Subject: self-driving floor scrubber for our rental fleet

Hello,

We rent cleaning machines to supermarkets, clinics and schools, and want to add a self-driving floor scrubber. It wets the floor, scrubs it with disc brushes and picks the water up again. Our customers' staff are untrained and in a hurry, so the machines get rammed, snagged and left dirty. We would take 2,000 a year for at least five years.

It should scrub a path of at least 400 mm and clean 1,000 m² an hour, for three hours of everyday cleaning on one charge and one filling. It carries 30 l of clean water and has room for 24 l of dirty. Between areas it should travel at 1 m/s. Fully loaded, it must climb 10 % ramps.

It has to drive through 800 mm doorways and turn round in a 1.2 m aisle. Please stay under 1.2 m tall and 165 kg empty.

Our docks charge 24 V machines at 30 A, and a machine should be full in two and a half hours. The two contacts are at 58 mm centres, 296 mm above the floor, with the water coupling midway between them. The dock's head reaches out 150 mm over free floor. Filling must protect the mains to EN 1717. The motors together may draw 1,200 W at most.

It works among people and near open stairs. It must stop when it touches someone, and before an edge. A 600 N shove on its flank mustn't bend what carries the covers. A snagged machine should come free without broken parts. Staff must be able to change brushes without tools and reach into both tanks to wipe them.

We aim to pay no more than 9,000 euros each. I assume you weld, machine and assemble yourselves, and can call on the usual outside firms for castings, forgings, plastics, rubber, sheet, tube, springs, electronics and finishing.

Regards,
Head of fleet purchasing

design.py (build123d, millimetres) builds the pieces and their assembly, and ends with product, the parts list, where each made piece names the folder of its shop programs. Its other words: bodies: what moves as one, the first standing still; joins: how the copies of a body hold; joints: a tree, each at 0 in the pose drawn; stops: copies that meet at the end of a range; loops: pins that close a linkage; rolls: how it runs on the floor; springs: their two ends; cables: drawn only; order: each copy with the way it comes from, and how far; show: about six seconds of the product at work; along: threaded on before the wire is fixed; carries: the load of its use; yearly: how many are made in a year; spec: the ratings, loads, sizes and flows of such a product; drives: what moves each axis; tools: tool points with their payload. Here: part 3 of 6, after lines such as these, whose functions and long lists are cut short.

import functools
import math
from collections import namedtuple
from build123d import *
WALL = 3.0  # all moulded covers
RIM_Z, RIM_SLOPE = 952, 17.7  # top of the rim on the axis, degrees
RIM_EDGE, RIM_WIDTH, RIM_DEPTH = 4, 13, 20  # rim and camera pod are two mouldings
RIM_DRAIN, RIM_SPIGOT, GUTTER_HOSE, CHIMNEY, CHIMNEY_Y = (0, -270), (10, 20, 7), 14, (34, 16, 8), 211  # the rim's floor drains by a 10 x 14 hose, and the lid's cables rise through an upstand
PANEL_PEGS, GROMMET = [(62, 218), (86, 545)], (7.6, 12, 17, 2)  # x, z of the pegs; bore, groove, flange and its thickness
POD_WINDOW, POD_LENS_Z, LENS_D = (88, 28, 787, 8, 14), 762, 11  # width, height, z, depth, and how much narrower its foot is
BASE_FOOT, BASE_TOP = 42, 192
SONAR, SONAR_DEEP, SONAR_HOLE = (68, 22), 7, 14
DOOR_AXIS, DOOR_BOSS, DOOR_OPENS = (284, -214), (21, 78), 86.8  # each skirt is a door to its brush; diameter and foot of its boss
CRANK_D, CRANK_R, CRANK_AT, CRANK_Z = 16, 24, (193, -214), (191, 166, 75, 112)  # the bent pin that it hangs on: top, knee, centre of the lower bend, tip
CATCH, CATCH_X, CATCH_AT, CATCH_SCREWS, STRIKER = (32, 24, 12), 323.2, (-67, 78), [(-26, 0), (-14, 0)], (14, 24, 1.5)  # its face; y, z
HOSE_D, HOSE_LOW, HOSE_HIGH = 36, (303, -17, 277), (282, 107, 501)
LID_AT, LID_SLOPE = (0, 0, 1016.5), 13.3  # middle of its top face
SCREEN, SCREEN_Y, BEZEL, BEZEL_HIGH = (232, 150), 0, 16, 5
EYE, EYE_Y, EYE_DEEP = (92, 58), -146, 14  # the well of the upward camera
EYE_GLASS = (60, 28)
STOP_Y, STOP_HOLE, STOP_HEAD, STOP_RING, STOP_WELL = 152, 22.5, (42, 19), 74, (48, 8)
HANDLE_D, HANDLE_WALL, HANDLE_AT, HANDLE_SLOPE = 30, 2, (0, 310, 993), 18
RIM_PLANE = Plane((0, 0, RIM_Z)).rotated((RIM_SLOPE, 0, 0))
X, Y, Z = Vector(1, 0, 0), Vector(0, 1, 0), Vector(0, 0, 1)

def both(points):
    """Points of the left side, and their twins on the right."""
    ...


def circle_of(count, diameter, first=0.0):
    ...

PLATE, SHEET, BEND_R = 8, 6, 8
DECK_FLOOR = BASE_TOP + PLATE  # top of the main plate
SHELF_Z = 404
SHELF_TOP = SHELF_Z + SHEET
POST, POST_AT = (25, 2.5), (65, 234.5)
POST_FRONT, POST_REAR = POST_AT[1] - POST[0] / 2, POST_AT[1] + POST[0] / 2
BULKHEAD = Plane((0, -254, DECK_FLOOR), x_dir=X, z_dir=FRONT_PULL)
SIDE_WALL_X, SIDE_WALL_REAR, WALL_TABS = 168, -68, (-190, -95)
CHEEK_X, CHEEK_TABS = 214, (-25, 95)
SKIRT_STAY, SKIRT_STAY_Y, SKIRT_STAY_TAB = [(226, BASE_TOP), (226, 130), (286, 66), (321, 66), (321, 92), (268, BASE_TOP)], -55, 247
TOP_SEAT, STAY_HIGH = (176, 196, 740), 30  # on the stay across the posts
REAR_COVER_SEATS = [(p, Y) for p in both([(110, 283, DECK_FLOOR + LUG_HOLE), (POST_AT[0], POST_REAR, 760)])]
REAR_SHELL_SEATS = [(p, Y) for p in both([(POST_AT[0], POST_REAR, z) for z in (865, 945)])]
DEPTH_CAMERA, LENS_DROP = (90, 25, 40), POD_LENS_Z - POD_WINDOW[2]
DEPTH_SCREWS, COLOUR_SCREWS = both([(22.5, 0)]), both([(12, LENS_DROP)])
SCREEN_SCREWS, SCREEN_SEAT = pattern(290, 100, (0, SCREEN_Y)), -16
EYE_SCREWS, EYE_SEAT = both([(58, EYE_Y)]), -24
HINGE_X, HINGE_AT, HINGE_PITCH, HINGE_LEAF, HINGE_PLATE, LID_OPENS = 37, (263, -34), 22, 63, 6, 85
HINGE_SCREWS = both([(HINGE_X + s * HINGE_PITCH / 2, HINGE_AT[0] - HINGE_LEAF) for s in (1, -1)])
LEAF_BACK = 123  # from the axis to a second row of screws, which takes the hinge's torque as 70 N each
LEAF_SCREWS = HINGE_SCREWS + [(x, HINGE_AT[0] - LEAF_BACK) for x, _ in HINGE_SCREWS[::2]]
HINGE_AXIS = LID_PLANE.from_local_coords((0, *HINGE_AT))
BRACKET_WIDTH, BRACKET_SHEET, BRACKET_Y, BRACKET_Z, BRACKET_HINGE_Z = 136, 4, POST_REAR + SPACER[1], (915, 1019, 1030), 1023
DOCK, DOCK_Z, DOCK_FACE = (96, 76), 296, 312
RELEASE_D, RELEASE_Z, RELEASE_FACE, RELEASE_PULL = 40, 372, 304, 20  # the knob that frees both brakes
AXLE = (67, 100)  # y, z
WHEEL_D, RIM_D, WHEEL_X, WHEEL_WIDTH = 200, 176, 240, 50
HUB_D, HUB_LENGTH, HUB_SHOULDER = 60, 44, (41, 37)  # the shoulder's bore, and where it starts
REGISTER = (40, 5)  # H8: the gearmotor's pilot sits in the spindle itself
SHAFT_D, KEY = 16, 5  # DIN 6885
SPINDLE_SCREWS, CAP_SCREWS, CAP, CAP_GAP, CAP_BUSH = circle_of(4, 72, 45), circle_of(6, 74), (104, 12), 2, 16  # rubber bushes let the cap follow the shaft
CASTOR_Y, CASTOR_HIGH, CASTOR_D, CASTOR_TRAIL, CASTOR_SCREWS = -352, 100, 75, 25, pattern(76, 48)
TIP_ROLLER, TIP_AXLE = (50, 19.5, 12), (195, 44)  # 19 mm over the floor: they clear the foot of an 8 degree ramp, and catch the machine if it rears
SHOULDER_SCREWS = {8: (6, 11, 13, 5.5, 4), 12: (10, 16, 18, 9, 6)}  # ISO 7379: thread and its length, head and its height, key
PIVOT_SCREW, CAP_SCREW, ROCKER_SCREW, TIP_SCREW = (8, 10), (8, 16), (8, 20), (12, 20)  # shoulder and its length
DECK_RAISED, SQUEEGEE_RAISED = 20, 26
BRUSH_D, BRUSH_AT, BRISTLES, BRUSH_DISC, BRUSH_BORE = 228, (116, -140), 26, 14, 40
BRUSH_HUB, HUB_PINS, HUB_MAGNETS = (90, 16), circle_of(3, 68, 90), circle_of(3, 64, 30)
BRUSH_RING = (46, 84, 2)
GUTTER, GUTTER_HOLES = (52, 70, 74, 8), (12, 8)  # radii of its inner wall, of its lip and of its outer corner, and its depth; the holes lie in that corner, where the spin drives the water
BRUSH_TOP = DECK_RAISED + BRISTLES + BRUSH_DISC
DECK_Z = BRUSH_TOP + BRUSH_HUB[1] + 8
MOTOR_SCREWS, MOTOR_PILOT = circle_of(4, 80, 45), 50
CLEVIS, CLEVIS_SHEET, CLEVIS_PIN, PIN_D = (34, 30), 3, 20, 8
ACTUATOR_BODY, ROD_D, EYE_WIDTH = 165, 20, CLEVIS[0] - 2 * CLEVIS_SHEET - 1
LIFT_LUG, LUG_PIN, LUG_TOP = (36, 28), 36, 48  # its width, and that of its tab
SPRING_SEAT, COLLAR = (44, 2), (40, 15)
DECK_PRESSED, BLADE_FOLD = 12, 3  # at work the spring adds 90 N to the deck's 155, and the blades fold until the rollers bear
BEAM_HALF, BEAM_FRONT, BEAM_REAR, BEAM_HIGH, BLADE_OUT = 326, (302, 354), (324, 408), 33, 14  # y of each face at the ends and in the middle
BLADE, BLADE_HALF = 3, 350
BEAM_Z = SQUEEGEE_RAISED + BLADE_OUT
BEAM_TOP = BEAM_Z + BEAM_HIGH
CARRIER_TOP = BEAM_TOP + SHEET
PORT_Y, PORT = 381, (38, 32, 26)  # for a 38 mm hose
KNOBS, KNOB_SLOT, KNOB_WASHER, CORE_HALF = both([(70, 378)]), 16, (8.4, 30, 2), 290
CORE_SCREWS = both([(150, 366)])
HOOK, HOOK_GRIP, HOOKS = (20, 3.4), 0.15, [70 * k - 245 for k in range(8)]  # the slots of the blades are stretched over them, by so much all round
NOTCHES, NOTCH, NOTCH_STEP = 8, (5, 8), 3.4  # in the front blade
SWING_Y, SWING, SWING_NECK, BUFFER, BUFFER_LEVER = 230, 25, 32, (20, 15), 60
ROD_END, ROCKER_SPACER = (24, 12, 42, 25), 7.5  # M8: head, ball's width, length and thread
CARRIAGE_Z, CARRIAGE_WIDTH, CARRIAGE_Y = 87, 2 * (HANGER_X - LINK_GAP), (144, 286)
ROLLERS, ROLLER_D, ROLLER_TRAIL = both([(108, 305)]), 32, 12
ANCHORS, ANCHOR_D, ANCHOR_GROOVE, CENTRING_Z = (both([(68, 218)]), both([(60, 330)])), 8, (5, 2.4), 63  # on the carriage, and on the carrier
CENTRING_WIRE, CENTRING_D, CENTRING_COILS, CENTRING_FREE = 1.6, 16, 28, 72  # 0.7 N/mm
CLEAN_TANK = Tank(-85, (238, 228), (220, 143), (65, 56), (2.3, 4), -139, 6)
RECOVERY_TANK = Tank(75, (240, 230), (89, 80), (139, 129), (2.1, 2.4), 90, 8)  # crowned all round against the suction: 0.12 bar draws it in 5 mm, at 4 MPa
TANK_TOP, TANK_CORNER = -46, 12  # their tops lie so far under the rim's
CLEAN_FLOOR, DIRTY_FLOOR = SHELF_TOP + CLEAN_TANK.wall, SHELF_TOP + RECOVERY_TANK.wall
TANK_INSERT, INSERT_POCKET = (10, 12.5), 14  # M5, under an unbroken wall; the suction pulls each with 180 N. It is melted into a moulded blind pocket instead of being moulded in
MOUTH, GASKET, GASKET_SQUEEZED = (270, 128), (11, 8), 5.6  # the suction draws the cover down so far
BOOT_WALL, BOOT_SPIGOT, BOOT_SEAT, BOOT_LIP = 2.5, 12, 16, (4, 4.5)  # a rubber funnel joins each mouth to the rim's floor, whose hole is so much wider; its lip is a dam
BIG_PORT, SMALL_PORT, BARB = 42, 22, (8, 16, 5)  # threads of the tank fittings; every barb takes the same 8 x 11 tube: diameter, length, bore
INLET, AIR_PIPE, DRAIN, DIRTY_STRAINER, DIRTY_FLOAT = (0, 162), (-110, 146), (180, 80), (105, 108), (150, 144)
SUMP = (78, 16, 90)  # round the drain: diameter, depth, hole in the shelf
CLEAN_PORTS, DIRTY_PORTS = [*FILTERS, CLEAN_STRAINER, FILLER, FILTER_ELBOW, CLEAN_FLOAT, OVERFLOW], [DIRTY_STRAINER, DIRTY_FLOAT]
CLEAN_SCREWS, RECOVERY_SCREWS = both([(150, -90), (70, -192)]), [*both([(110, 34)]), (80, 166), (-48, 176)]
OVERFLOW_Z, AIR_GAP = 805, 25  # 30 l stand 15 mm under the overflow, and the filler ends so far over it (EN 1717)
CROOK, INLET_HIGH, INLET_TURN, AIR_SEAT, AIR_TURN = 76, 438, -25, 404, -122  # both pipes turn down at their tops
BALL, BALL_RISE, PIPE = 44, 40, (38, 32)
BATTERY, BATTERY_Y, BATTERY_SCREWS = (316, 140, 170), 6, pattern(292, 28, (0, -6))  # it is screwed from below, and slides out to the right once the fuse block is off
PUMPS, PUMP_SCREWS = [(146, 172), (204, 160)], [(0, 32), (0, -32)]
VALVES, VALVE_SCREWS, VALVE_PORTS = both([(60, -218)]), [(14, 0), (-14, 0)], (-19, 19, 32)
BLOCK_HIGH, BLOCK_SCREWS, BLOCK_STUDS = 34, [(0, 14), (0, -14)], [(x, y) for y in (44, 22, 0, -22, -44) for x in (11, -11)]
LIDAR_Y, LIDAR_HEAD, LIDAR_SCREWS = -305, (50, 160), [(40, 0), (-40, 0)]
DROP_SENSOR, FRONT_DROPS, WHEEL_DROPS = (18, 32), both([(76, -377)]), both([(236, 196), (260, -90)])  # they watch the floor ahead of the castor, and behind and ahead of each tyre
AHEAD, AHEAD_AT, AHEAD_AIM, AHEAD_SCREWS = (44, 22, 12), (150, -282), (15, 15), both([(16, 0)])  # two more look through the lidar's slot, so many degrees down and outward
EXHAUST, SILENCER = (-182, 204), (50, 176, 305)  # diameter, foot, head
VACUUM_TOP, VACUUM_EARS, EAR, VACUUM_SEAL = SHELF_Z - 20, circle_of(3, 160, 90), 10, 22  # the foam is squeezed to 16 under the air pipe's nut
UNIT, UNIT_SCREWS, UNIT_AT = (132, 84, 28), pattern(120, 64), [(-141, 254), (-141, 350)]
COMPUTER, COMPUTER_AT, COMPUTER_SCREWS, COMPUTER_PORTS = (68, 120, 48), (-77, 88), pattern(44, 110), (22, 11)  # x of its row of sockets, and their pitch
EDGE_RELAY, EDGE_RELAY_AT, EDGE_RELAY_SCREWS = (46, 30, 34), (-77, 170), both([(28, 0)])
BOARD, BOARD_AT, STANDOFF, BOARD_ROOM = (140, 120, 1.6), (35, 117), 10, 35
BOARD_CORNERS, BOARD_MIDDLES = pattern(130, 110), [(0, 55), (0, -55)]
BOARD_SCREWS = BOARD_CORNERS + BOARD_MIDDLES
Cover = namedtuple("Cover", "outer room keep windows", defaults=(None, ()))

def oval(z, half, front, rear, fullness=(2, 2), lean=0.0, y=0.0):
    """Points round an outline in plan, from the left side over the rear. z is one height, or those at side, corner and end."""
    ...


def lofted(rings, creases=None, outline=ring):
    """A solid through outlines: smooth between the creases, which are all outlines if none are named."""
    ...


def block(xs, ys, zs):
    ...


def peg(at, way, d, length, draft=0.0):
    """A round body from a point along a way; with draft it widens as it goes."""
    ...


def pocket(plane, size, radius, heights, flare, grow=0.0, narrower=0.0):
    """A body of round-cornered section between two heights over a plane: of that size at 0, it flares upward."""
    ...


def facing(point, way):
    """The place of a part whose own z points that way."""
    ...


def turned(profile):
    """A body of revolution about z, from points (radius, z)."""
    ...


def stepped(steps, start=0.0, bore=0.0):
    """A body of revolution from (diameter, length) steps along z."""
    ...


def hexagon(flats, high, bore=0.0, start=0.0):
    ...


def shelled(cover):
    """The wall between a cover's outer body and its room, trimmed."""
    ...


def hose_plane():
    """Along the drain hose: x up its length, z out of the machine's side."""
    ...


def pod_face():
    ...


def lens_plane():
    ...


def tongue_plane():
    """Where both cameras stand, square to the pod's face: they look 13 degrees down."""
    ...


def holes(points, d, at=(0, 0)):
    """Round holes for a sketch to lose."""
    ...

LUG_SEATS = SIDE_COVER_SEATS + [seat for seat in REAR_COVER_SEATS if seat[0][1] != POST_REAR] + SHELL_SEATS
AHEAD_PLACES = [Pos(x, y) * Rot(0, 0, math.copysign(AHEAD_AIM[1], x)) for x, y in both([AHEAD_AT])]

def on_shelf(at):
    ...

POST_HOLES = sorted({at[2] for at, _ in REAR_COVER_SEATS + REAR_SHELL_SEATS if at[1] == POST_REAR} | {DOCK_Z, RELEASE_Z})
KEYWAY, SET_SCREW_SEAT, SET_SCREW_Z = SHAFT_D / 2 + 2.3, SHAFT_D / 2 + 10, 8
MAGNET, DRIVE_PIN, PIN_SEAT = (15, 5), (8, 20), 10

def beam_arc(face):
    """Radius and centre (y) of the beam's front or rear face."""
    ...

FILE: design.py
def beam_body(less, half, top, lean=1.0):
    """What lies so far inside the beam's two faces, from under the blades to top; it narrows upward by lean degrees."""
    def outline(z):
        more = less + (z - BEAM_Z - BEAM_HIGH / 2) * math.tan(math.radians(lean))
        end = half - (z - BEAM_Z) * math.tan(math.radians(3))
        arcs = []
        for face, way in ((BEAM_FRONT, 1), (BEAM_REAR, -1)):
            radius, centre = beam_arc(face)
            arcs.append([Vector(way * x, centre + math.sqrt((radius + way * more) ** 2 - x * x), z) for x in (-end, 0, end)])
        return Wire([Edge.make_three_point_arc(*arcs[0]), Edge.make_line(arcs[0][2], arcs[1][0]), Edge.make_three_point_arc(*arcs[1]), Edge.make_line(arcs[1][2], arcs[0][0])])
    return Solid.make_loft([outline(BEAM_Z - 30), outline(top)], True)


@functools.cache
def squeegee_beam():
    port = (0, PORT_Y, BEAM_TOP + PORT[2])
    outer = beam_body(0, BEAM_HALF, BEAM_TOP) + peg(port, -Z, PORT[0] - 0.5, PORT[2] + 1, 1)
    room = beam_body(WALL, BEAM_HALF + 6, BEAM_TOP - WALL) + peg(Vector(port) + Z, -Z, PORT[1] - 0.5, PORT[2] + 8, 1.2)
    windows = [peg((*p, BEAM_TOP - 5), Z, d, 7, 2) for points, d in ((KNOBS, 9), (CORE_SCREWS, 4.5)) for p in points]
    return Cover(outer, room, block((-400, 400), (250, 450), (BEAM_Z, 200)), windows)


def make_squeegee_beam():
    return shelled(squeegee_beam())


def blade_hooks(front, start, end):
    """The core's hooks, which reach into slots of a blade; start and end count from the blade's inner face."""
    radius, centre = blade_arc(front)[0], beam_arc(BEAM_FRONT if front else BEAM_REAR)[1]
    hook = block((-HOOK[0] / 2, HOOK[0] / 2), (centre + radius + start, centre + radius + end), (BEAM_Z + 2, BEAM_Z + 2 + HOOK[1]))
    return [hook.rotate(Axis((0, centre, 0), Z), math.degrees(along / radius)) for along in HOOKS]


@functools.cache
def squeegee_core():
    """Both blades hang on its hooks. Drawn up into the beam, it wedges them against the beam's walls, and roofs the suction channel."""
    less, top = WALL + BLADE * 0.85, BEAM_TOP - WALL
    outer = beam_body(less, CORE_HALF, top) + blade_hooks(True, 0.4, BLADE + 2) + blade_hooks(False, -2, BLADE - 0.4)
    room = beam_body(less + 2.5, CORE_HALF + 6, top - 2.5) - [peg((*p, top - 14), Z, 8, 13, 1) for p in CORE_SCREWS]
    windows = [peg((*p, top - 5), Z, d, 7, 1) for points, d in ((KNOBS, 22), ([(0, PORT_Y)], PORT[1])) for p in points] + [peg((*p, top - 15), Z, 3.2, 16, 0.6) for p in CORE_SCREWS]
    return Cover(outer, room, block((-400, 400), (250, 450), (BEAM_Z + 2, 200)), windows)


def make_squeegee_core():
    return shelled(squeegee_core())


BLADE_HIGH = BLADE_OUT + BEAM_HIGH - WALL
BLADE_Y = {True: BEAM_FRONT[1] + WALL, False: BEAM_REAR[1] - WALL - BLADE}


def blade_arc(front):
    """Inner radius of a blade, and the degrees to each side."""
    radius = beam_arc(BEAM_FRONT)[0] + WALL if front else beam_arc(BEAM_REAR)[0] - WALL - BLADE
    return radius, math.degrees(math.asin((BLADE_HALF - 6 * front) / (radius + BLADE)))


def blade_cuts(front):
    """The slots for the hooks, and the notches that let water in under the front blade: degrees, width, from, to."""
    foot = BLADE_OUT + 2
    slots = [(math.degrees(along / blade_arc(front)[0]), HOOK[0] - 2 * HOOK_GRIP, foot + HOOK_GRIP, foot + HOOK[1] - HOOK_GRIP) for along in HOOKS]
    return slots, [((k - (NOTCHES - 1) / 2) * NOTCH_STEP, NOTCH[0], 0, NOTCH[1]) for k in range(NOTCHES * front)]


def blade(front):
    """Its middle stands on the origin, and it curves toward -y."""
    radius, angle = blade_arc(front)
    with BuildPart() as part:
        with BuildSketch(Plane((0, -radius, 0), x_dir=Y.rotate(Axis.Z, -angle), z_dir=X.rotate(Axis.Z, -angle))):
            with Locations((radius, 0)):
                Rectangle(BLADE, BLADE_HIGH, align=Align.MIN)
        revolve(axis=Axis((0, -radius, 0), Z), revolution_arc=2 * angle)
        for cuts in blade_cuts(front):
            for at, width, low, top in cuts:
                add(block((-width / 2, width / 2), (-1, BLADE + 1), (low, top)).rotate(Axis((0, -radius, 0), Z), at), mode=Mode.SUBTRACT)
    return part.part


def make_front_blade():
    return blade(True)


def make_rear_blade():
    return blade(False)


# ---- Tanks ----

def on_slope(points, height):
    """Points of a plan, lifted to a plane so far over the rim's."""
    n = RIM_PLANE.z_dir
    return [Vector(p.X, p.Y, RIM_Z + (height - n.Y * p.Y) / n.Z) for p in points]


def sump(wall):
    """A bowl round the drain, so that the floor runs dry."""
    r, deep, edge = SUMP[0] / 2 - wall * (1 - 2 / SUMP[1]), SUMP[1], SUMP[2] / 2
    with BuildPart() as part:
        with BuildSketch(Plane.XZ) as section:
            Polygon((0, -deep), (r - 1, -deep), (r + 1, 0), (edge, 0), (edge, 4), (0, 4), align=None)
            fillet(section.vertices().sort_by_distance((r - 1, -deep, 0))[0], 10 - wall)
            fillet(section.vertices().sort_by_distance((r + 1, 0, 0))[0], 3 + wall)
        revolve(axis=Axis.Z)
    return Pos(*DRAIN, SHELF_TOP + wall) * part.part


def insert_seat(wall):
    """The pocket of an insert, or the dome that the wall makes over it."""
    with BuildPart() as part:
        Cylinder(TANK_INSERT[0] / 2 + wall, INSERT_POCKET + wall, align=LOW)
        if wall:
            fillet(part.edges().sort_by(Axis.Z)[-1], 0.75 * wall)
    return part.part


@functools.cache
def tank_body(tank, wall=0.0):
    def plan(k, z):
        return oval(z, *(size[k] - TANK_CORNER for size in tank[1:4]), tank.fullness, y=tank.y)
    def corner(centres, end):
        sides = [(centres[(k + 1) % len(centres)] - centres[k - 1]).cross(head[k] - foot[k]).normalized() for k in range(len(centres))]
        return [[c + (side * (4 - i) + end * i).normalized() * (TANK_CORNER - wall) for c, side in zip(centres, sides)] for i in range(5)]
    foot, head = plan(0, SHELF_TOP + TANK_CORNER), on_slope(plan(1, 0), TANK_TOP - TANK_CORNER)
    body = lofted(corner(foot, -Z)[::-1] + corner(head, RIM_PLANE.z_dir), [4, 5]) - [Pos(*p, SHELF_TOP) * insert_seat(wall) for p in TANK_SCREWS[tank]]
    return body + sump(wall) if tank is RECOVERY_TANK else body


def mouth(more):
    """A tank's opening, or an outline so much wider."""
    with BuildSketch() as outline:
        SlotOverall(MOUTH[0] + 2 * more, MOUTH[1] + 2 * more)
    return outline.sketch


def mouth_plane(tank):
    return Plane(RIM_PLANE.location * Pos(0, tank.mouth, TANK_TOP))


SUMP_FLOOR = DIRTY_FLOOR - SUMP[1]
TANK_PORTS = {CLEAN_TANK: [((*p, SHELF_TOP), SMALL_PORT + 0.5) for p in CLEAN_PORTS],
              RECOVERY_TANK: [((*p, SHELF_TOP), SMALL_PORT + 0.5) for p in DIRTY_PORTS] + [((*p, SHELF_TOP - lower), BIG_PORT + 0.5) for p, lower in ((INLET, 0), (AIR_PIPE, 0), (DRAIN, SUMP[1]))]}
TANK_SCREWS = {CLEAN_TANK: CLEAN_SCREWS, RECOVERY_TANK: RECOVERY_SCREWS}


def tank_piece(tank):
    """Each fitting clamps its own seal on the floor alone, so no seal depends on the tank's height."""
    with BuildPart() as part:
        add(tank_body(tank))
        add(tank_body(tank, tank.wall), mode=Mode.SUBTRACT)
        with BuildSketch(mouth_plane(tank).offset(1)):
            add(mouth(0))
        extrude(amount=-tank.wall - 2, mode=Mode.SUBTRACT)
        add([peg(Vector(at) - Z, Z, d, tank.wall + 2) for at, d in TANK_PORTS[tank]], mode=Mode.SUBTRACT)
    return part.part


def make_clean_tank():
    return tank_piece(CLEAN_TANK)


def make_recovery_tank():
    return tank_piece(RECOVERY_TANK)


BOOT_HIGH = -RIM_DEPTH - TANK_TOP  # from a tank's top to the top of the rim's floor


def make_tank_boot():
    """Its spigot sticks in the tank's mouth, the cover's gasket lies on its flange, and its groove grips the rim's floor."""
    t, seat, top, under = BOOT_WALL, BOOT_SEAT, BOOT_HIGH + BOOT_LIP[1], BOOT_HIGH - WALL
    outside = [(-1, -BOOT_SPIGOT), (0.2, 3 - BOOT_SPIGOT), (0.2, 0), (seat - 1, 0), (seat, under - 3), (seat + 0.8, under), (seat + 0.2, under), (seat + 0.2, BOOT_HIGH), (seat + BOOT_LIP[0], BOOT_HIGH), (seat + BOOT_LIP[0], BOOT_HIGH + 1.5)]
    inside = [(seat, top), (seat - t, top), (seat - t - 1, t), (-t, t), (-t, -BOOT_SPIGOT)]
    with BuildPart() as part:
        with BuildSketch(Plane.YZ):
            Polygon(*[(MOUTH[1] / 2 + more, z) for more, z in outside + inside], align=None)
        sweep(path=mouth(0).wire())
    return part.part


def make_tank_gasket():
    with BuildPart() as part:
        with BuildSketch():
            add(mouth(GASKET[0]))
            add(mouth(1), mode=Mode.SUBTRACT)
        extrude(amount=GASKET[1])
    return part.part


COVER_RIBS, COVER_RIB_DEEP, COVER_GRIP = [40 * k - 100 for k in range(6)], 16, (90, 20)


def fin(plane, length, high, thick=2.4):
    """A drafted rib that stands on a plane, along its x."""
    return Solid.make_loft([Wire.make_rect(length - 0.4 * h, thick - 0.03 * h, plane.offset(h)) for h in (0, high)], True)


def make_tank_cover():
    """Its ribs centre it in the mouth, and bear the suction; it is lifted by its fin."""
    radius, straight = MOUTH[1] / 2 - BOOT_WALL - 1.5, (MOUTH[0] - MOUTH[1]) / 2
    with BuildPart() as part:
        with BuildSketch():
            add(mouth(GASKET[0]))
        extrude(amount=WALL, taper=3)
        add([fin(Plane((x, 0, 0), x_dir=Y, z_dir=-Z), 2 * math.sqrt(radius**2 - max(abs(x) - straight, 0) ** 2), COVER_RIB_DEEP) for x in COVER_RIBS])
        add([fin(Plane((0, 0, 0), x_dir=X, z_dir=-Z), 2 * (radius + straight), COVER_RIB_DEEP), fin(Plane.XY.offset(WALL), *COVER_GRIP, 2.8)])
    return part.part


BOARD_ROOF, BOARD_WALL = STANDOFF + BOARD[2] + BOARD_ROOM, 2


@functools.cache
def board_cover():
    """A hood against drips, open below for the cables; z = 0 is the bulkhead's face."""
    top = Plane((0, -30, BOARD_ROOF + BOARD_WALL), x_dir=X, z_dir=-Z)
    size = (BOARD[0] + 8, BOARD[1] + 68)
    outer, room = pocket(top, size, 6, (0, BOARD_ROOF + 40), 1), pocket(top, size, 6, (BOARD_WALL, BOARD_ROOF + 42), 1, -BOARD_WALL)
    keep = Solid.make_loft([Wire.make_polygon([(-100, y, z), (100, y, z), (100, 100, z), (-100, 100, z)]) for y, z in ((1 - BOARD[1] / 2, 0.5), (-1 - BOARD[1] / 2, BOARD_ROOF + 12))], True)
    return Cover(outer, room, keep, [peg((*p, BOARD_ROOF - 1), Z, 3.4, BOARD_WALL + 2) for p in BOARD_CORNERS])


def make_board_cover():
    return shelled(board_cover())


def make_control_board():
    with BuildPart() as part:
        with BuildSketch():
            RectangleRounded(*BOARD[:2], 3)
            add(holes(BOARD_SCREWS, 3.2), mode=Mode.SUBTRACT)
        extrude(amount=BOARD[2])
    return part.part


# ---- Bought parts, to their catalogue sizes ----

LOW = (Align.CENTER, Align.CENTER, Align.MIN)
HEADS = {"ISO4762": {5: (8.5, 5, 4), 6: (10, 6, 5), 8: (13, 8, 6)}, "ISO7380": {3: (5.7, 1.65, 2), 4: (7.6, 2.2, 2.5), 5: (9.5, 2.75, 3)}, "TAPPING": {4.2: (8, 3.4, 2.5)}}


def screw(standard, d, length):
    """The head bears on z = 0, and the shank points down."""
    across, high, key = HEADS[standard][d]
    r = across / 2
    crown = [(r, high - 0.4), (r - 0.4, high)] if standard == "ISO4762" else [(r, high * 0.2), (r * 0.82, high * 0.65), (r * 0.5, high)]
    tip = (0.4, d * 0.8) if standard == "TAPPING" else (d * 0.4, 0.5)
    with BuildPart() as part:
        add(turned([(0, -length), (tip[0], -length), (d / 2, tip[1] - length), (d / 2, 0), (r, 0), *crown, (0, high)]))
        with BuildSketch(Plane.XY.offset(high)):
            RegularPolygon(key / 2, 6, major_radius=False)
        extrude(amount=-high * 0.55, mode=Mode.SUBTRACT)
    return part.part


def sleeve(bore, d, length):
    return stepped([(d, length)], 0, bore)


def cased(size, radius, tapped=(), d=5, deep=10):
    """A plain case that stands on z = 0, with tapped holes underneath."""
    with BuildPart() as part:
        Box(*size, align=LOW)
        fillet(part.edges().filter_by(Axis.Z), radius)
        if tapped:
            add([peg((*p, 0), Z, d, deep) for p in tapped], mode=Mode.SUBTRACT)
    return part.part


RIVET_NUTS = {5: (7, 9)}  # hole, countersunk head


def nut_thread(d, grip):
    """Where a rivet nut's thread starts and ends under its head."""
    return -grip - 1.5, -grip - 9


def rivet_nut(d, grip):
    """As it is set: its head lies flush with z = 0, and its shank bulges behind the wall."""
    (r, head), (start, end) = (size / 2 for size in RIVET_NUTS[d]), nut_thread(d, grip)
    return turned([(d / 2 + 0.3, 0), (head, 0), (r, r - head), (r, -grip), (head, -grip), (head, start), (r, start), (r, end), (d / 2, end), (d / 2, start), (d / 2 + 0.3, start)])


def sunk_hole(at, way, d):
    """The countersunk hole of a rivet nut, into a wall along that way."""
    hole, head = RIVET_NUTS[d]
    return facing(at, -Vector(way)) * turned([(0, 1), (head / 2, 1), (head / 2, 0), (hole / 2, (hole - head) / 2), (hole / 2, -hole), (0, -hole)])


def make_tank_insert():
    return sleeve(5, *TANK_INSERT)


def snap_bush(hole, grip):
    """Keeps cables off the edge of a hole: its flange lies on z = 0, and its barb catches behind the plate."""
    r = hole / 2 - 0.1
    return turned([(r - 1.2, 1.5), (r + 2, 1.5), (r + 2, 0), (r, 0), (r, -grip - 0.1), (r + 0.6, -grip - 0.1), (r - 0.4, -grip - 2.5), (r - 1.2, -grip - 2.5)])


def make_panel_grommet():
    """Its tapered lip is pushed through the wall, whose inner face is z = 0."""
    bore, groove, flange = (d / 2 for d in GROMMET[:3])
    high = GROMMET[3]
    return turned([(bore, -high), (groove - 0.5, -high), (groove + 1, 0), (groove, 0), (groove, WALL), (flange, WALL), (flange, WALL + high), (bore, WALL + high)])


def make_set_screw():
    with BuildPart() as part:
        add(turned([(0, -10), (1.9, -10), (2.5, -9.4), (2.5, 0), (0, 0)]))
        add(hexagon(2.5, 3, start=-3), mode=Mode.SUBTRACT)
    return part.part


def shoulder_screw(d, length):
    thread, reach, head, high, key = SHOULDER_SCREWS[d]
    with BuildPart() as part:
        add(stepped([(thread, reach), (d - 0.03, length), (head, high)], -length - reach))
        add(hexagon(key, high / 2, start=high / 2), mode=Mode.SUBTRACT)
    return part.part


def standoff(high):
    with BuildPart() as part:
        add([hexagon(5.5, high), peg((0, 0, 0), -Z, 3, 6)])
        add(peg((0, 0, high), -Z, 3, 7), mode=Mode.SUBTRACT)
    return part.part


def make_spring_pin():
    with BuildPart() as part:
        add(sleeve(DRIVE_PIN[0] - 3, DRIVE_PIN[0] + 0.08, DRIVE_PIN[1]))
        add(block((0, DRIVE_PIN[0]), (-0.3, 0.3), (0, DRIVE_PIN[1])), mode=Mode.SUBTRACT)
    return part.part


def make_clevis_pin():
    return stepped([(PIN_D - 0.05, 2.5), (6, 0.75), (PIN_D - 0.05, CLEVIS[0] + 0.3), (14, 3)], -CLEVIS[0] - 3.55)


def make_pin_clip():
    with BuildPart() as part:
        add(sleeve(6, 12, 0.7))
        add(block((1, 7), (-2.6, 2.6), (-1, 2)), mode=Mode.SUBTRACT)
    return part.part


def circlip(bore, d, thickness):
    with BuildPart() as part:
        add(sleeve(bore, d, thickness))
        add(block((0, d), (-2, 2), (-1, 3)), mode=Mode.SUBTRACT)
    return part.part


MOTOR_SOCKET, MOTOR_RELEASE, MOTOR_OUT, BRUSH_SOCKET = (44, -170), (46, -138), (X + Y).normalized(), 222


def make_wheel_gearmotor():
    """Flange on z = 0; gearbox, motor, brake and encoder lie behind it. A Bowden cable works the brake's hand release."""
    with BuildPart() as part:
        add(stepped([(60, 18), (74, 30), (80, 86), (84, 56), (90, 14), (REGISTER[0] - 0.03, 4)], -204))
        add([peg((0, 0, z), MOTOR_OUT, d, reach) for (reach, z), d in ((MOTOR_SOCKET, 18), (MOTOR_RELEASE, 12))])
        add([peg((*p, 0), -Z, 6, 13.5) for p in SPINDLE_SCREWS], mode=Mode.SUBTRACT)
        add(peg((0, 0, 4), -Z, SHAFT_D + 0.1, 34), mode=Mode.SUBTRACT)
    return part.part


CAP_AT = WHEEL_X + HUB_LENGTH + CAP_GAP - CHEEK_X  # from the gearmotor's flange


def keyed_shaft(start, end, key_at, key_length):
    """An output shaft with its DIN 6885 key."""
    with BuildPart() as part:
        add(peg((0, 0, start), Z, SHAFT_D - 0.02, end - start))
        add(block((4, KEYWAY - 0.3), (0.01 - KEY / 2, KEY / 2 - 0.01), (key_at, key_at + key_length)))
    return part.part


def make_wheel_shaft():
    r, end = SHAFT_D / 2 - 0.015, CAP_AT + CAP[1] + 3
    with BuildPart() as part:
        add(turned([(0, -30), (r, -30), (r, end - 0.8), (r - 0.8, end), (0, end)]))
        add(block((5, SHAFT_D), (-KEY / 2, KEY / 2), (CAP_AT, CAP_AT + CAP[1])), mode=Mode.SUBTRACT)
    return part.part


def make_wheel_key():
    with BuildPart() as part:
        Box(KEY, KEY - 0.02, CAP[1], align=(Align.MIN, Align.CENTER, Align.MIN))
    return part.part


def make_brush_gearmotor():
    """Flange on z = 0, the motor above it."""
    with BuildPart() as part:
        add(stepped([(MOTOR_PILOT, 4), (100, 52), (86, 140), (78, 24), (16, BRUSH_SOCKET - 216)], -4))
        add([peg((*p, 0), Z, 6, 13) for p in MOTOR_SCREWS], mode=Mode.SUBTRACT)
        add(peg((0, 0, -4), Z, SHAFT_D + 0.1, 34), mode=Mode.SUBTRACT)
    return part.part


BRUSH_SHAFT = DECK_Z + SHEET - BRUSH_TOP


def make_brush_shaft():
    with BuildPart() as part:
        add(keyed_shaft(0.5 - BRUSH_SHAFT, 30, 2 - BRUSH_SHAFT, 13))
        add(stepped([(22, 3)], BRUSH_HUB[1] - BRUSH_SHAFT))
        add(peg((0, 0, -BRUSH_SHAFT), Z, 6, 18), mode=Mode.SUBTRACT)
    return part.part


def make_brush():
    """Rings of nylon tufts in a disc with a gutter for the water and a steel ring for the magnets; the bristles end on z = 0, and all stand outside the gutter's holes."""
    (inner, lip, corner, deep), (holes_count, d), top = GUTTER, GUTTER_HOLES, BRISTLES + BRUSH_DISC
    with BuildPart() as part:
        add(stepped([(BRUSH_D - 10, BRUSH_DISC)], BRISTLES, BRUSH_BORE))
        add([peg((*p, BRISTLES), Z, DRIVE_PIN[0] + 0.4, BRUSH_DISC) for p in HUB_PINS], mode=Mode.SUBTRACT)
        add(turned([(inner, top), (lip, top), (corner, top - deep), (inner, top - deep)]), mode=Mode.SUBTRACT)
        add([peg((*p, BRISTLES), Z, d, BRUSH_DISC - deep) for p in circle_of(holes_count, 2 * corner - d + 1)], mode=Mode.SUBTRACT)
        add(stepped([BRUSH_RING[1:]], BRISTLES + BRUSH_DISC - BRUSH_RING[2], BRUSH_RING[0]), mode=Mode.SUBTRACT)
        for count, diameter, splay in ((36, BRUSH_D - 24, 12), (32, 184, 4), (28, 162, 0)):
            tufts = zip(circle_of(count, diameter + splay), circle_of(count, diameter))
            add([Solid.make_loft([Wire.make_circle(6, Plane((*a, 0))), Wire.make_circle(4, Plane((*b, BRISTLES)))]) for a, b in tufts])
    return part.part


def make_brush_ring():
    with BuildPart() as part:
        add(sleeve(*BRUSH_RING))
        add([peg((*p, 0), Z, DRIVE_PIN[0] + 0.4, BRUSH_RING[2]) for p in HUB_PINS], mode=Mode.SUBTRACT)
    return part.part


def make_nozzle():
    return stepped([(10, 12), (12, 6), BARB[:2]], -12, BARB[2]) + hexagon(14, 6, 10)


def make_gutter_spout():
    d, length, bore = RIM_SPIGOT
    return stepped([(12, 12), (14, 6), (d, length)], -12, bore) + hexagon(17, 6, 12)


def make_actuator_case():
    """The upper eye is the origin; tube and motor hang side by side."""
    with BuildPart() as part:
        add(peg((-EYE_WIDTH / 2, 0, 0), X, 20, EYE_WIDTH))
        add(block((-10, 10), (-8, 8), (-16, 0)))
        with BuildSketch(Plane.XY.offset(-15)):
            with Locations((0, -19)):
                SlotOverall(78, 40, rotation=90)
        extrude(amount=-34)
        add([peg((0, 0, -49), -Z, 30, ACTUATOR_BODY - 49), peg((0, -38, -49), -Z, 36, 72)])
        add([peg((-20, 0, 0), X, PIN_D + 0.1, 40), peg((0, 0, -60), -Z, ROD_D + 0.1, ACTUATOR_BODY)], mode=Mode.SUBTRACT)
    return part.part


def actuator_rod(slot):
    """The origin is where the pin hangs, at the foot of the slot."""
    with BuildPart() as part:
        add(peg((0, 0, -10), Z, ROD_D, 200))
        with BuildSketch(Plane.YZ):
            with Locations((0, slot / 2)):
                SlotCenterToCenter(slot, PIN_D + 0.1, rotation=90)
        extrude(amount=ROD_D, both=True, mode=Mode.SUBTRACT)
    return part.part


def make_rod_end():
    """Its bore lies along y, and its shank points down."""
    head, width, length, _ = ROD_END
    with BuildPart() as part:
        add([peg((0, -4.5, 0), Y, head, 9), peg((0, -width / 2, 0), Y, 11, width), peg((0, 0, 0), -Z, 8, length)])
        add(peg((0, -width, 0), Y, ROCKER_SCREW[0] + 0.01, 2 * width), mode=Mode.SUBTRACT)
    return part.part


def anchor(z):
    """A spring anchor with a groove for the hook. It is screwed up into a plate whose underside lies at that z, the origin."""
    below_groove, above_groove = CENTRING_D / 2, z - CENTRING_Z - ANCHOR_GROOVE[1] / 2
    return stepped([(ANCHOR_D, below_groove), ANCHOR_GROOVE, (ANCHOR_D, above_groove), (6, SHEET)], -below_groove - ANCHOR_GROOVE[1] - above_groove)


def make_tip_roller():
    with BuildPart() as part:
        Cylinder(TIP_ROLLER[0] / 2, TIP_ROLLER[1])
        fillet(part.edges().filter_by(GeomType.CIRCLE), 3)
        Cylinder(TIP_ROLLER[2] / 2 + 0.08, TIP_ROLLER[1], mode=Mode.SUBTRACT)
    return part.part


def make_collar():
    """A slit collar with its own screw; its place on the rod sets the brushes' load."""
    with BuildPart() as part:
        add(sleeve(ROD_D, *COLLAR))
        add(block((-1, 1), (0, COLLAR[0]), (0, COLLAR[1])), mode=Mode.SUBTRACT)
    return part.part


def make_castor_plate():
    with BuildPart() as part:
        with BuildSketch():
            RectangleRounded(96, 68, 8)
            add(holes(CASTOR_SCREWS, 6.6), mode=Mode.SUBTRACT)
        extrude(amount=-4)
        add(stepped([(24, 3), (16, 9), (52, 3)], -19))
    return part.part


def castor_fork(high, d, trail, width, race):
    """It swivels about z, under z = 0; the wheel trails toward +y."""
    axle, thick = d / 2 - high, max(width / 12, 2)
    with BuildPart() as part:
        add(stepped([(race[0], race[2])], -race[1] - race[2], race[3]))
        for side in (1, -1):
            with BuildSketch(Plane.YZ.offset(side * (width / 2 + 0.3))):
                Polygon((-race[0] / 5, -race[1] - 1), (trail - d / 8, axle - d / 8), (trail + d / 8, axle - d / 8), (race[0] / 3, -race[1] - 1), align=None)
            extrude(amount=side * thick)
        add(peg((-width / 2 - 1, trail, axle), X, d / 8, width + 2))
    return part.part


def make_castor_fork():
    return castor_fork(CASTOR_HIGH, CASTOR_D, CASTOR_TRAIL, 32, (56, 7.05, 8.9, 16.1))


def castor_wheel(d, width):
    with BuildPart() as part:
        Cylinder(d / 2, width)
        fillet(part.edges().filter_by(GeomType.CIRCLE), width / 5)
        Cylinder(d / 16 + 0.04, width, mode=Mode.SUBTRACT)
    return part.part


ROLLER_HIGH = BEAM_TOP - SQUEEGEE_RAISED - BLADE_FOLD


def make_roller_stem():
    return stepped([(12, 2), (8, 5), (22, 3), (8, 16)], -10)


def make_roller_fork():
    return castor_fork(ROLLER_HIGH, ROLLER_D, ROLLER_TRAIL, 14, (28, 3.05, 4.9, 8.1))


def make_buffer():
    return stepped([BUFFER, (8, SHEET + 11)], -BUFFER[1])


def make_knob():
    with BuildPart() as part:
        add(stepped([(18, 14), (40, 12)]))
        add([peg((*p, 14), Z, 16, 12) for p in circle_of(5, 46)] + [peg((0, 0, 0), Z, 8, 21)], mode=Mode.SUBTRACT)
    return part.part


def make_knob_bolt():
    with BuildPart() as part:
        add([hexagon(13, 5.3), peg((0, 0, 0), -Z, 8, 30)])
    return part.part


CUFF_Z, CUFF_OUT, CUFF_WAY = BEAM_TOP + PORT[2] + 20, 40, (-Y).rotate(Axis.X, -25)
CUFF_END = Vector(0, PORT_Y, CUFF_Z) + CUFF_WAY * CUFF_OUT


def make_suction_cuff():
    """A rubber elbow from the squeegee's port toward the front."""
    start = CARRIER_TOP + 1
    with BuildPart() as part:
        with BuildLine(Plane.YZ):
            FilletPolyline((PORT_Y, start), (PORT_Y, CUFF_Z), (CUFF_END.Y, CUFF_END.Z), radius=25)
        with BuildSketch(Plane((0, PORT_Y, start))):
            Circle(PORT[0] / 2 + 3)
            Circle(PORT[0] / 2 - 1.2, mode=Mode.SUBTRACT)
        sweep()
    return part.part


HOSE_WAY = hose_plane().x_dir
HOSE_LOOP = [(*DRAIN, 337), (185, 61, 286), (200, 12, 250), (226, -34, 235), (262, -45, 232), (292, -35, 249), HOSE_LOW]


def make_drain_hose():
    """Corrugated, with a cuff on the tank's spigot and one under its cap."""
    path = Wire([Edge.make_spline(HOSE_LOOP, [-Z, HOSE_WAY]), Edge.make_line(HOSE_LOW, HOSE_HIGH)])
    count = 2 * round(path.length / 6)
    spots = [Plane(path.position_at(k / count), x_dir=path.tangent_at(k / count).cross(Vector(0.3, 1, -0.55)), z_dir=path.tangent_at(k / count)) for k in range(count + 1)]
    outside = [(spots[0].offset(-38), 19.5), (spots[0].offset(-1), 19.5), *((p, HOSE_D / 2 - 1.6 * (k % 2)) for k, p in enumerate(spots)), (spots[-1].offset(1), 19.5), (spots[-1].offset(30), 19.5)]
    inside = [(outside[0][0], 15.1), (spots[0], 15.1), *((p, HOSE_D / 2 - 3.5) for p in spots[2::2]), (outside[-1][0], 15.8)]
    circles = [Edge.make_circle(r, p) for p, r in outside + inside[::-1]]
    with BuildPart() as part:
        add(Solid(Shell([Face.make_surface_from_curves(a, b) for a, b in zip(circles, circles[1:] + circles[:1])])).fix())
    return part.part


def make_hose_cap():
    """Its collar is flat where it lies on the floor of the recess."""
    with BuildPart() as part:
        add(turned([(18.4, 0), (24.5, 0), (24.5, 3), (23, 3.5), (23, 6), (21, 7), (22.5, 42), (21, 44), (0, 44), (0, 30), (18.4, 30)]))
        split(bisect_by=Plane.YZ.offset(-HOSE_D / 2 - 3))
    return part.part


def make_hose_clamp():
    with BuildPart() as part:
        add([sleeve(38, 39.6, 9), block((-9, 9), (19.4, 27), (0, 9))])
    return part.part


def make_hose_clip():
    """A spring clip on the floor of the recess; its back lies toward -x."""
    with BuildPart() as part:
        add(sleeve(HOSE_D - 0.2, HOSE_D + 4, 10))
        add(block((-HOSE_D / 2 - 3, -HOSE_D / 2 - 1), (-9, 9), (0, 10)))
        add(block((8, 30), (-30, 30), (-1, 11)), mode=Mode.SUBTRACT)
    return part.part


def make_battery():
    with BuildPart() as part:
        add(cased(BATTERY, 6, BATTERY_SCREWS, 6, 12))
        add(block((-BATTERY[0] / 2 - 16, -BATTERY[0] / 2), (-20, 20), (110, 160)))
    return part.part


def make_vacuum_motor():
    """A bypass motor: its inlet is on z = 0, and its outlet turns down into the silencer."""
    outlet = Vector(EXHAUST) - Vector(AIR_PIPE)
    with BuildPart() as part:
        add(stepped([(70, 22), (100, 52), (134, 66), (110, 9)], -149))
        add([Pos(*p, -EAR) * sleeve(5.5, 20, EAR) for p in VACUUM_EARS] + [Pos(p[0] * 0.8, p[1] * 0.8, -EAR) * stepped([(20, EAR)]) for p in VACUUM_EARS])
        add([peg((0, 0, -44), outlet, 38, outlet.length), peg(outlet - Z * 22, -Z, 42, 78)])
        add([peg((0, 0, 0), -Z, 44, 64), peg((0, 0, -44), outlet, 32, outlet.length), peg(outlet - Z * 25, -Z, 36, 78)], mode=Mode.SUBTRACT)
    return part.part


def make_pump():
    with BuildPart() as part:
        add(cased((54, 84, 12), 5, PUMP_SCREWS))
        add([peg((0, -46, 34), Y, 48, 72), block((-26, 26), (26, 54), (10, 62))])
        add([peg((s * 14, 40, 62), Z, *BARB[:2]) for s in (1, -1)])
    return part.part


def valve(ports):
    """Its spigots point up beside the coil; the first is the inlet."""
    with BuildPart() as part:
        add(cased((76, 24, 26), 3, VALVE_SCREWS))
        add([peg((0, 0, 26), Z, 22, 34), *(peg((x, 0, 26), Z, *BARB[:2]) for x in VALVE_PORTS[:ports])])
    return part.part

def make_fuse_block():
    with BuildPart() as part:
        add(cased((44, 110, BLOCK_HIGH), 4, BLOCK_SCREWS))
        add([peg((*p, BLOCK_HIGH), Z, 9, 6) for p in BLOCK_STUDS])
    return part.part


def make_contactor():
    with BuildPart() as part:
        add(cased((44, 50, 62), 4, VALVE_SCREWS))
        add([peg((0, s * 13, 62), Z, 8, 12) for s in (1, -1)])
    return part.part


def make_fuse_holder():
    with BuildPart() as part:
        add(cased((60, 24, 26), 4, VALVE_SCREWS))
        add([peg((s * 20, 0, 26), Z, 6, 10) for s in (1, -1)])
    return part.part


def flanged_unit(high, fins):
    """An electronic unit on a base plate with four holes; a row of keyed sockets stands out at each end."""
    with BuildPart() as part:
        with BuildSketch():
            RectangleRounded(*UNIT[:2], 3)
            add(holes(UNIT_SCREWS, 4.5), mode=Mode.SUBTRACT)
        extrude(amount=2)
        Box(UNIT[0] - 24, UNIT[1], high, align=LOW)
        Box(UNIT[0] - 8, 52, 18, align=LOW)
        if fins:
            with BuildSketch(Plane.XY.offset(high)):
                with GridLocations(10, 0, 10, 1):
                    Rectangle(6, UNIT[1])
            extrude(amount=-fins, mode=Mode.SUBTRACT)
    return part.part


def make_computer():
    """A finned case on a base plate; its keyed sockets look forward, in a row beside the fins."""
    width, length, high = COMPUTER
    with BuildPart() as part:
        with BuildSketch():
            RectangleRounded(width, length, 5)
            add(holes(COMPUTER_SCREWS, 4.5), mode=Mode.SUBTRACT)
        extrude(amount=2)
        Box(width, length - 22, high, align=LOW)
        with BuildSketch(Plane.XY.offset(high)):
            with Locations((-11, 0)), GridLocations(9, 0, 5, 1):
                Rectangle(6, length)
        extrude(amount=-12, mode=Mode.SUBTRACT)
    return part.part


def make_lidar():
    """It hangs head down through the main plate, into the slot over the bumper."""
    with BuildPart() as part:
        with BuildSketch():
            RectangleRounded(94, 20, 4)
            add(holes(LIDAR_SCREWS, 4.5), mode=Mode.SUBTRACT)
        extrude(amount=2)
        add(cased((60, 60, 52), 6))
        add(turned([(0, LIDAR_HEAD[1] - DECK_FLOOR), (LIDAR_HEAD[0] / 2 - 5, LIDAR_HEAD[1] - DECK_FLOOR), (LIDAR_HEAD[0] / 2, -12), (LIDAR_HEAD[0] / 2, 0), (0, 0)]))
    return part.part


def make_sonar():
    with BuildPart() as part:
        with BuildSketch():
            SlotOverall(*SONAR)
        extrude(amount=3)
        add(peg((0, 0, 0), -Z, SONAR_HOLE - 0.2, 16))
    return part.part


def make_drop_sensor():
    """It looks down; its lead leaves through its stud."""
    with BuildPart() as part:
        add(stepped([(DROP_SENSOR[0], DROP_SENSOR[1] - 8), (DROP_SENSOR[0] - 2, 8), (8, PLATE + 2)], -DROP_SENSOR[1]))
        add(hexagon(17, 8, start=-8))
    return part.part


def make_ahead_sensor():
    """It hangs under z = 0 and looks toward -y, square to its leaning face; its lead leaves through its stub."""
    width, deep, high = AHEAD
    with BuildPart() as part:
        with BuildSketch(Plane.YZ):
            Polygon((-deep / 2, 0), (deep / 2, 0), (deep / 2, -high), (high * math.tan(math.radians(AHEAD_AIM[0])) - deep / 2, -high), align=None)
        extrude(amount=width / 2, both=True)
        add(peg((0, 0, 0), Z, 8.6, PLATE + 2))
        add([peg((*p, 0), -Z, 4, 10) for p in AHEAD_SCREWS], mode=Mode.SUBTRACT)
    return part.part


def make_edge_relay():
    with BuildPart() as part:
        with BuildSketch():
            RectangleRounded(EDGE_RELAY[0] + 20, 16, 4)
            add(holes(EDGE_RELAY_SCREWS, 4.5), mode=Mode.SUBTRACT)
        extrude(amount=2)
        add(cased(EDGE_RELAY, 3))
    return part.part


def make_door_catch():
    """Its magnet's face is x = 0."""
    with BuildPart() as part:
        Box(*CATCH, align=(Align.MAX, Align.CENTER, Align.MIN))
        add([peg((*p, 0), Z, 4.5, CATCH[2]) for p in CATCH_SCREWS], mode=Mode.SUBTRACT)
    return part.part


def make_depth_camera():
    return cased(DEPTH_CAMERA, 10, DEPTH_SCREWS, 4, 8)


def make_colour_camera():
    """Its barrel ends in the pod's face."""
    reach, r = (lens_plane().origin - tongue_plane().origin).dot(pod_face().z_dir), LENS_D / 2
    with BuildPart() as part:
        add(cased((34, 22, 16), 3, [(x, 0) for x, _ in COLOUR_SCREWS], 4, 8))
        add(turned([(0, 16), (r, 16), (r, reach), (r - 0.6, reach), (r - 2.4, reach - 2), (0, reach - 2)]))
    return part.part


def make_top_camera():
    with BuildPart() as part:
        with BuildSketch():
            RectangleRounded(128, 16, 4)
            add(holes([(x, 0) for x, _ in EYE_SCREWS], 4.5), mode=Mode.SUBTRACT)
        extrude(amount=-2)
        add(Pos(0, 0, -18) * cased((EYE_GLASS[0] + 8, EYE_GLASS[1] + 8, 18 - EYE_SEAT - EYE_DEEP - WALL - 0.3), 10))
    return part.part


def make_screen():
    with BuildPart() as part:
        with BuildSketch():
            RectangleRounded(304, 120, 6)
            add(holes([(x, y - SCREEN_Y) for x, y in SCREEN_SCREWS], 4.5), mode=Mode.SUBTRACT)
        extrude(amount=-2)
        add(Pos(0, 0, -8) * cased((SCREEN[0] + 14, SCREEN[1] + 14, 8 - SCREEN_SEAT + BEZEL_HIGH - WALL - 0.1), 4))
    return part.part


def make_stop_switch():
    """Panel face on z = 0."""
    with BuildPart() as part:
        add(stepped([(20, 22), (22, 20), (40, 3)], -42))
        add(peg((0, 0, 3), -Z, 12.1, 14), mode=Mode.SUBTRACT)
    return part.part


def make_stop_button():
    r, low, high = STOP_HEAD[0] / 2, 7 + STOP_WELL[1] / 2, STOP_HEAD[1] + STOP_WELL[1]
    return turned([(0, -6), (6, -6), (6, low), (r - 2, low), (r - 1.5, high - 8), (r, high - 6), (r, high - 2), (r - 3, high), (0, high)])


def make_panel_button():
    return stepped([(10, 8), (12, 14), (15, 2), (10, 1)], -22)


HEEL = (40, 5, 12.5)  # width, thickness, reach


def make_hinge_base():
    """The fixed half of the torque hinge, about its axis; the lug in its middle stops the open lid."""
    back, low = BRACKET_Y - HINGE_AXIS.Y, BRACKET_HINGE_Z - HINGE_AXIS.Z
    with BuildPart() as part:
        add([peg((-HINGE_X - 23, 0, 0), X, 6, 2 * HINGE_X + 46), block((-HINGE_X - 20, HINGE_X + 20), (back - HINGE_PLATE, back), (low - 8, -15))])
        add(block((-HEEL[0] / 2, HEEL[0] / 2), (-HEEL[1], 0), (low, -8)))
        for x in (HINGE_X, -HINGE_X):
            add([peg((x - 10.9, 0, 0), X, 14, 21.8), block((x - 10.9, x + 10.9), (back - 4, back), (-16, 0))])
        add([peg((x, back, low), -Y, 5, HINGE_PLATE) for x, _ in HINGE_SCREWS], mode=Mode.SUBTRACT)
    return part.part


def make_hinge_leaf():
    """Two arms on a knuckle, with the heel for the stop between them."""
    heel = block((-HEEL[0] / 2, HEEL[0] / 2), (0, HEEL[1]), (-HEEL[2], 0)).rotate(Axis.X, LID_OPENS - LID_SLOPE)
    with BuildPart() as part:
        add([heel, peg((-HINGE_X - 23, 0, 0), X, 14, 2 * HINGE_X + 46)])
        for x in (HINGE_X, -HINGE_X):
            add(block((x - 23, x + 23), (-LEAF_BACK - 8, 0), (-4, -1)))
            add(block((x - 11, x + 11), (-9, 9), (-9, 9)), mode=Mode.SUBTRACT)
        add([peg((-HINGE_X - 24, 0, 0), X, 6, 2 * HINGE_X + 48), *(peg((x, y - HINGE_AT[0], -5), Z, 4.5, 5) for x, y in LEAF_SCREWS)], mode=Mode.SUBTRACT)
    return part.part


def make_handle_plug():
    r = HANDLE_D / 2
    with BuildPart() as part:
        Sphere(r, arc_size1=0, align=None)
        add(peg((0, 0, 0), -Z, HANDLE_D - 2 * HANDLE_WALL + 0.04, 10))
    return part.part


def post_plate():
    """The plate by which a unit stands on both posts."""
    with BuildPart() as part:
        with BuildSketch():
            RectangleRounded(2 * POST_AT[0] + 20, 30, 4)
            add(holes(both([(POST_AT[0], 0)]), 5.5), mode=Mode.SUBTRACT)
        extrude(amount=3)
    return part.part


def make_dock_port():
    """Two charging contacts, a socket for a charger's lead, whose plug opens a contact in the stop loop, and the water inlet with its barb."""
    face = DOCK_FACE - POST_REAR
    with BuildPart() as part:
        add([post_plate(), cased((*DOCK, face), 6), peg((0, 0, 0), -Z, *BARB[:2])])
        add([block((s * 18, s * 40), (-18, 18), (face, face + 2)) for s in (1, -1)])
        add([peg((0, 0, 10), Z, 14, face), peg((0, 0, 10), -Z, BARB[2], 30), block((-14, 14), (-34, -22), (face - 16, face))], mode=Mode.SUBTRACT)
    return part.part


def make_brake_release():
    """Pulled, its knob latches, draws both Bowden cables, and opens a contact in the stop loop."""
    with BuildPart() as part:
        add([post_plate(), peg((0, 0, 0), Z, RELEASE_D, RELEASE_FACE - POST_REAR)])
        add(peg((0, 0, 8), Z, 10.1, RELEASE_FACE - POST_REAR), mode=Mode.SUBTRACT)
    return part.part


def make_release_knob():
    face = RELEASE_FACE - POST_REAR
    return turned([(0, 8), (5, 8), (5, face), (9, face), (9, face + 14), (RELEASE_D / 2 - 1, face + 18), (RELEASE_D / 2 - 1, face + 24), (RELEASE_D / 2 - 4, face + 27), (0, face + 27)])


BIG_GRIP, SMALL_GRIP = 21, 17  # how far the threads reach under the flange
INLET_SPIGOT, DRAIN_SPIGOT = (PORT[0], 22), (32, 42)


def tank_fitting(thread, bore, under, spigot):
    """A bulkhead fitting with its seal: the flange lies on z = 0, and the thread reaches so far under it."""
    return stepped([spigot, (thread, under), (thread + 15, 5)], -under - spigot[1], bore)


def barbed_fitting():
    return tank_fitting(SMALL_PORT, BARB[2], SMALL_GRIP, BARB[:2])


def crook(section, reach, top, end):
    """A pipe that rises from a fitting's flange, and turns down so far toward +x."""
    with BuildPart() as part:
        with BuildLine(Plane.XZ):
            FilletPolyline((0, 5), (0, top), (reach, top), (reach, end), radius=0.4 * reach)
        with BuildSketch(Plane.XY.offset(5)):
            Circle(section[0] / 2)
            Circle(section[1] / 2, mode=Mode.SUBTRACT)
        sweep()
    return part.part


def make_inlet_pipe():
    """The dirty water rises in it and falls into the bag."""
    with BuildPart() as part:
        add([tank_fitting(BIG_PORT, PIPE[1], BIG_GRIP, INLET_SPIGOT), crook(PIPE, CROOK, INLET_HIGH + 24, INLET_HIGH - 24)])
    return part.part


BALL_REST = AIR_SEAT - math.sqrt(BALL**2 - PIPE[1] ** 2) / 2 - BALL_RISE  # of its centre


def make_air_pipe():
    """Its intake faces down, over a caged ball: rising water or foam floats the ball onto that seat."""
    floor = BALL_REST - BALL / 2
    with BuildPart() as part:
        add([tank_fitting(BIG_PORT, PIPE[1], BIG_GRIP, (PIPE[0], 3)), crook(PIPE, CROOK, AIR_SEAT + 46, AIR_SEAT + 3)])
        with Locations((CROOK, 0, 0)):
            add(turned([(PIPE[1] / 2, AIR_SEAT), (BALL / 2 + 0.5, AIR_SEAT), (BALL / 2 + 0.5, floor), (0, floor), (0, floor - 3), (BALL / 2 + 4, floor - 3), (BALL / 2 + 4, AIR_SEAT + 3), (PIPE[1] / 2, AIR_SEAT + 3)]))
            add([Rot(0, 0, a) * block((-30, 30), (-16, 16), (floor, AIR_SEAT - 1)) for a in (0, 90)], mode=Mode.SUBTRACT)
    return part.part


def make_filter_bag():
    return turned([(18.4, 14), (21, 14), (21, 0), (33, -24), (33, -190), (0, -196), (0, -195), (32, -189), (32, -24), (18.4, 0)])


def make_filler():
    """The dock's water falls from it through an air gap."""
    end = OVERFLOW_Z + AIR_GAP - CLEAN_FLOOR
    with BuildPart() as part:
        add([barbed_fitting(), crook((10, 7), 28, end + 14, end)])
    return part.part


SOCKET = (20, 14)  # the overflow's socket takes the standpipe


def make_overflow():
    with BuildPart() as part:
        add([barbed_fitting(), stepped([(SOCKET[0] + 6, SOCKET[1])], 5, SOCKET[0])])
    return part.part


def make_standpipe():
    """Pulled out, it drains the clean tank."""
    return sleeve(SOCKET[0] - 4, SOCKET[0] + 0.05, OVERFLOW_Z - CLEAN_FLOOR - 5)


def make_strainer():
    with BuildPart() as part:
        add(barbed_fitting())
        add(turned([(15, 5), (17, 5), (17, 52), (12, 58), (0, 58), (0, 56), (11, 56), (15, 51)]))
        add([Rot(0, 0, a) * block((-20, 20), (-1.5, 1.5), (10, 48)) for a in range(0, 180, 30)], mode=Mode.SUBTRACT)
    return part.part


HEAD_D, HEAD_PORT, ELBOW_D = 98, 17, 16  # the port's height


def make_filter_head():
    """Its stem is the inlet, to the room round the cartridge; the spigot is the outlet, from the cartridge's core."""
    with BuildPart() as part:
        add(stepped([BARB[:2], (SMALL_PORT, SMALL_GRIP), (HEAD_D, 26), (86, 14), (28.05, 10)], -SMALL_GRIP - BARB[1]))
        add(peg((0, 0, HEAD_PORT), X, BARB[0], HEAD_D / 2 + BARB[1]))
        add([peg((0, 0, 8), -Z, BARB[2], 50), peg((0, 0, 5), -X, 4, 36), peg((-36, 0, 2), Z, 7, 40)], mode=Mode.SUBTRACT)
        add([peg((0, 0, HEAD_PORT - 4), Z, 9, 40), peg((0, 0, HEAD_PORT), X, BARB[2], HEAD_D)], mode=Mode.SUBTRACT)
    return part.part


def make_filter_elbow():
    with BuildPart() as part:
        add([barbed_fitting(), peg((0, 0, 5), Z, ELBOW_D, HEAD_PORT + 3), peg((0, 0, HEAD_PORT), X, BARB[0], ELBOW_D / 2 + BARB[1])])
        add([peg((0, 0, 0), Z, BARB[2], HEAD_PORT + 4), peg((0, 0, HEAD_PORT), X, BARB[2] - 0.5, 40)], mode=Mode.SUBTRACT)
    return part.part


def make_filter_bowl():
    with BuildPart() as part:
        add(turned([(43, 0), (49, 0), (49, 22), (45, 26), (43, 250), (36, 272), (20, 282), (0, 284), (0, 280), (19, 278), (33, 269), (39, 249), (41, 26), (43, 16)]))
        add([Rot(0, 0, 45 * k) * block((41, 47), (-1.5, 1.5), (170, 248)) for k in range(8)])
    return part.part


def float_switch(*levels):
    """Reed switches in a stem that stands on the tank's floor, with a float for each."""
    steps = [step for rise in levels for step in ((10, rise), (26, 26))]
    return stepped([(SMALL_PORT, SMALL_GRIP), (SMALL_PORT + 15, 5), *steps, (10, 8), (16, 2)], -SMALL_GRIP)


def female(d, pitch, points, deep, start=0.0):
    return [{"male": False, "d": d, "pitch": pitch, "from": [*p, start], "to": [*p, start + deep]} for p in points]


def male(d, pitch, start, end):
    return [{"male": True, "d": d, "pitch": pitch, "from": [0, 0, start], "to": [0, 0, end]}]


# ---- Where the copies stand ----

SIDES = (1, -1)


def upward(points, z):
    return [Pos(*p, z) for p in points]


def downward(points, z):
    return [Pos(*p, z) * Rot(180, 0, 0) for p in points]


def on_each(places, inner):
    return [a * b for a in places for b in inner]


def on_axle(x):
    """Left and right, with z outward."""
    return [facing((s * x, *AXLE), X * s) for s in SIDES]


def across(x, thickness):
    """Left and right places of a plate that is drawn in y and z."""
    return [Plane.YZ.offset(x).location, Plane.YZ.offset(-x - thickness).location]


def lug_up(at):
    return -Z if on_shelf(at) and at[2] < SHELF_Z else Z


def lug_place(at, way):
    return Plane(at, x_dir=lug_up(at).cross(way), z_dir=way).location


def seat_screws(seats):
    return [facing(Vector(at) + way * WALL, way) for at, way in seats]


COVER_SEATS = LUG_SEATS + [(p, X * s) for p, s in zip(both([TOP_SEAT]), SIDES)]
POST_SEATS = [seat for seat in REAR_COVER_SEATS + REAR_SHELL_SEATS if seat not in LUG_SEATS]
POST_NUTS = [(x, y, z) for x, y in both([(POST_AT[0], POST_REAR)]) for z in POST_HOLES]
WALL_UNITS = [facing((s * (SIDE_WALL_X + SHEET), *at), X * s) for s in (-1, 1) for at in UNIT_AT]
COMPUTER_PLACE, BOARD_PLACE, RELAY_PLACE = (BULKHEAD.location * Pos(*at, SHEET) for at in (COMPUTER_AT, BOARD_AT, EDGE_RELAY_AT))
WHEEL_MOTORS = [place * Rot(0, 0, turn) for place, turn in zip(on_axle(CHEEK_X), (0, -90))]  # their sockets look up and back
TIP_AXLES = [(x, *TIP_AXLE) for x, in both([(CHEEK_X - TIP_SCREW[1] / 2,)])]
CRANKS = [Plane((*a, 0), x_dir=Vector(b) - Vector(a), z_dir=Z).location for a, b in zip(both([CRANK_AT]), both([DOOR_AXIS]))]
CRANK_FEET = [Pos(0, 0, BASE_TOP - PLATE), Pos(0, 0, BASE_TOP) * Rot(0, 180, 0)]
AHEADS = on_each([Pos(0, 0, BASE_TOP)], AHEAD_PLACES)
CATCHES = [Plane((s * CATCH_X, SKIRT_STAY_Y - SHEET, CATCH_AT[1]), x_dir=X * s, z_dir=-Y).location for s in SIDES]
DROPS = upward(FRONT_DROPS, CASTOR_HIGH) + upward(WHEEL_DROPS, BASE_TOP)
BRUSHES = upward(both([BRUSH_AT]), 0)
UPPER_PIN = SHELF_Z - CLEVIS_PIN
LOWER_PINS = [DECK_Z + SHEET + LUG_PIN, CARRIAGE_Z + SHEET + LUG_PIN]
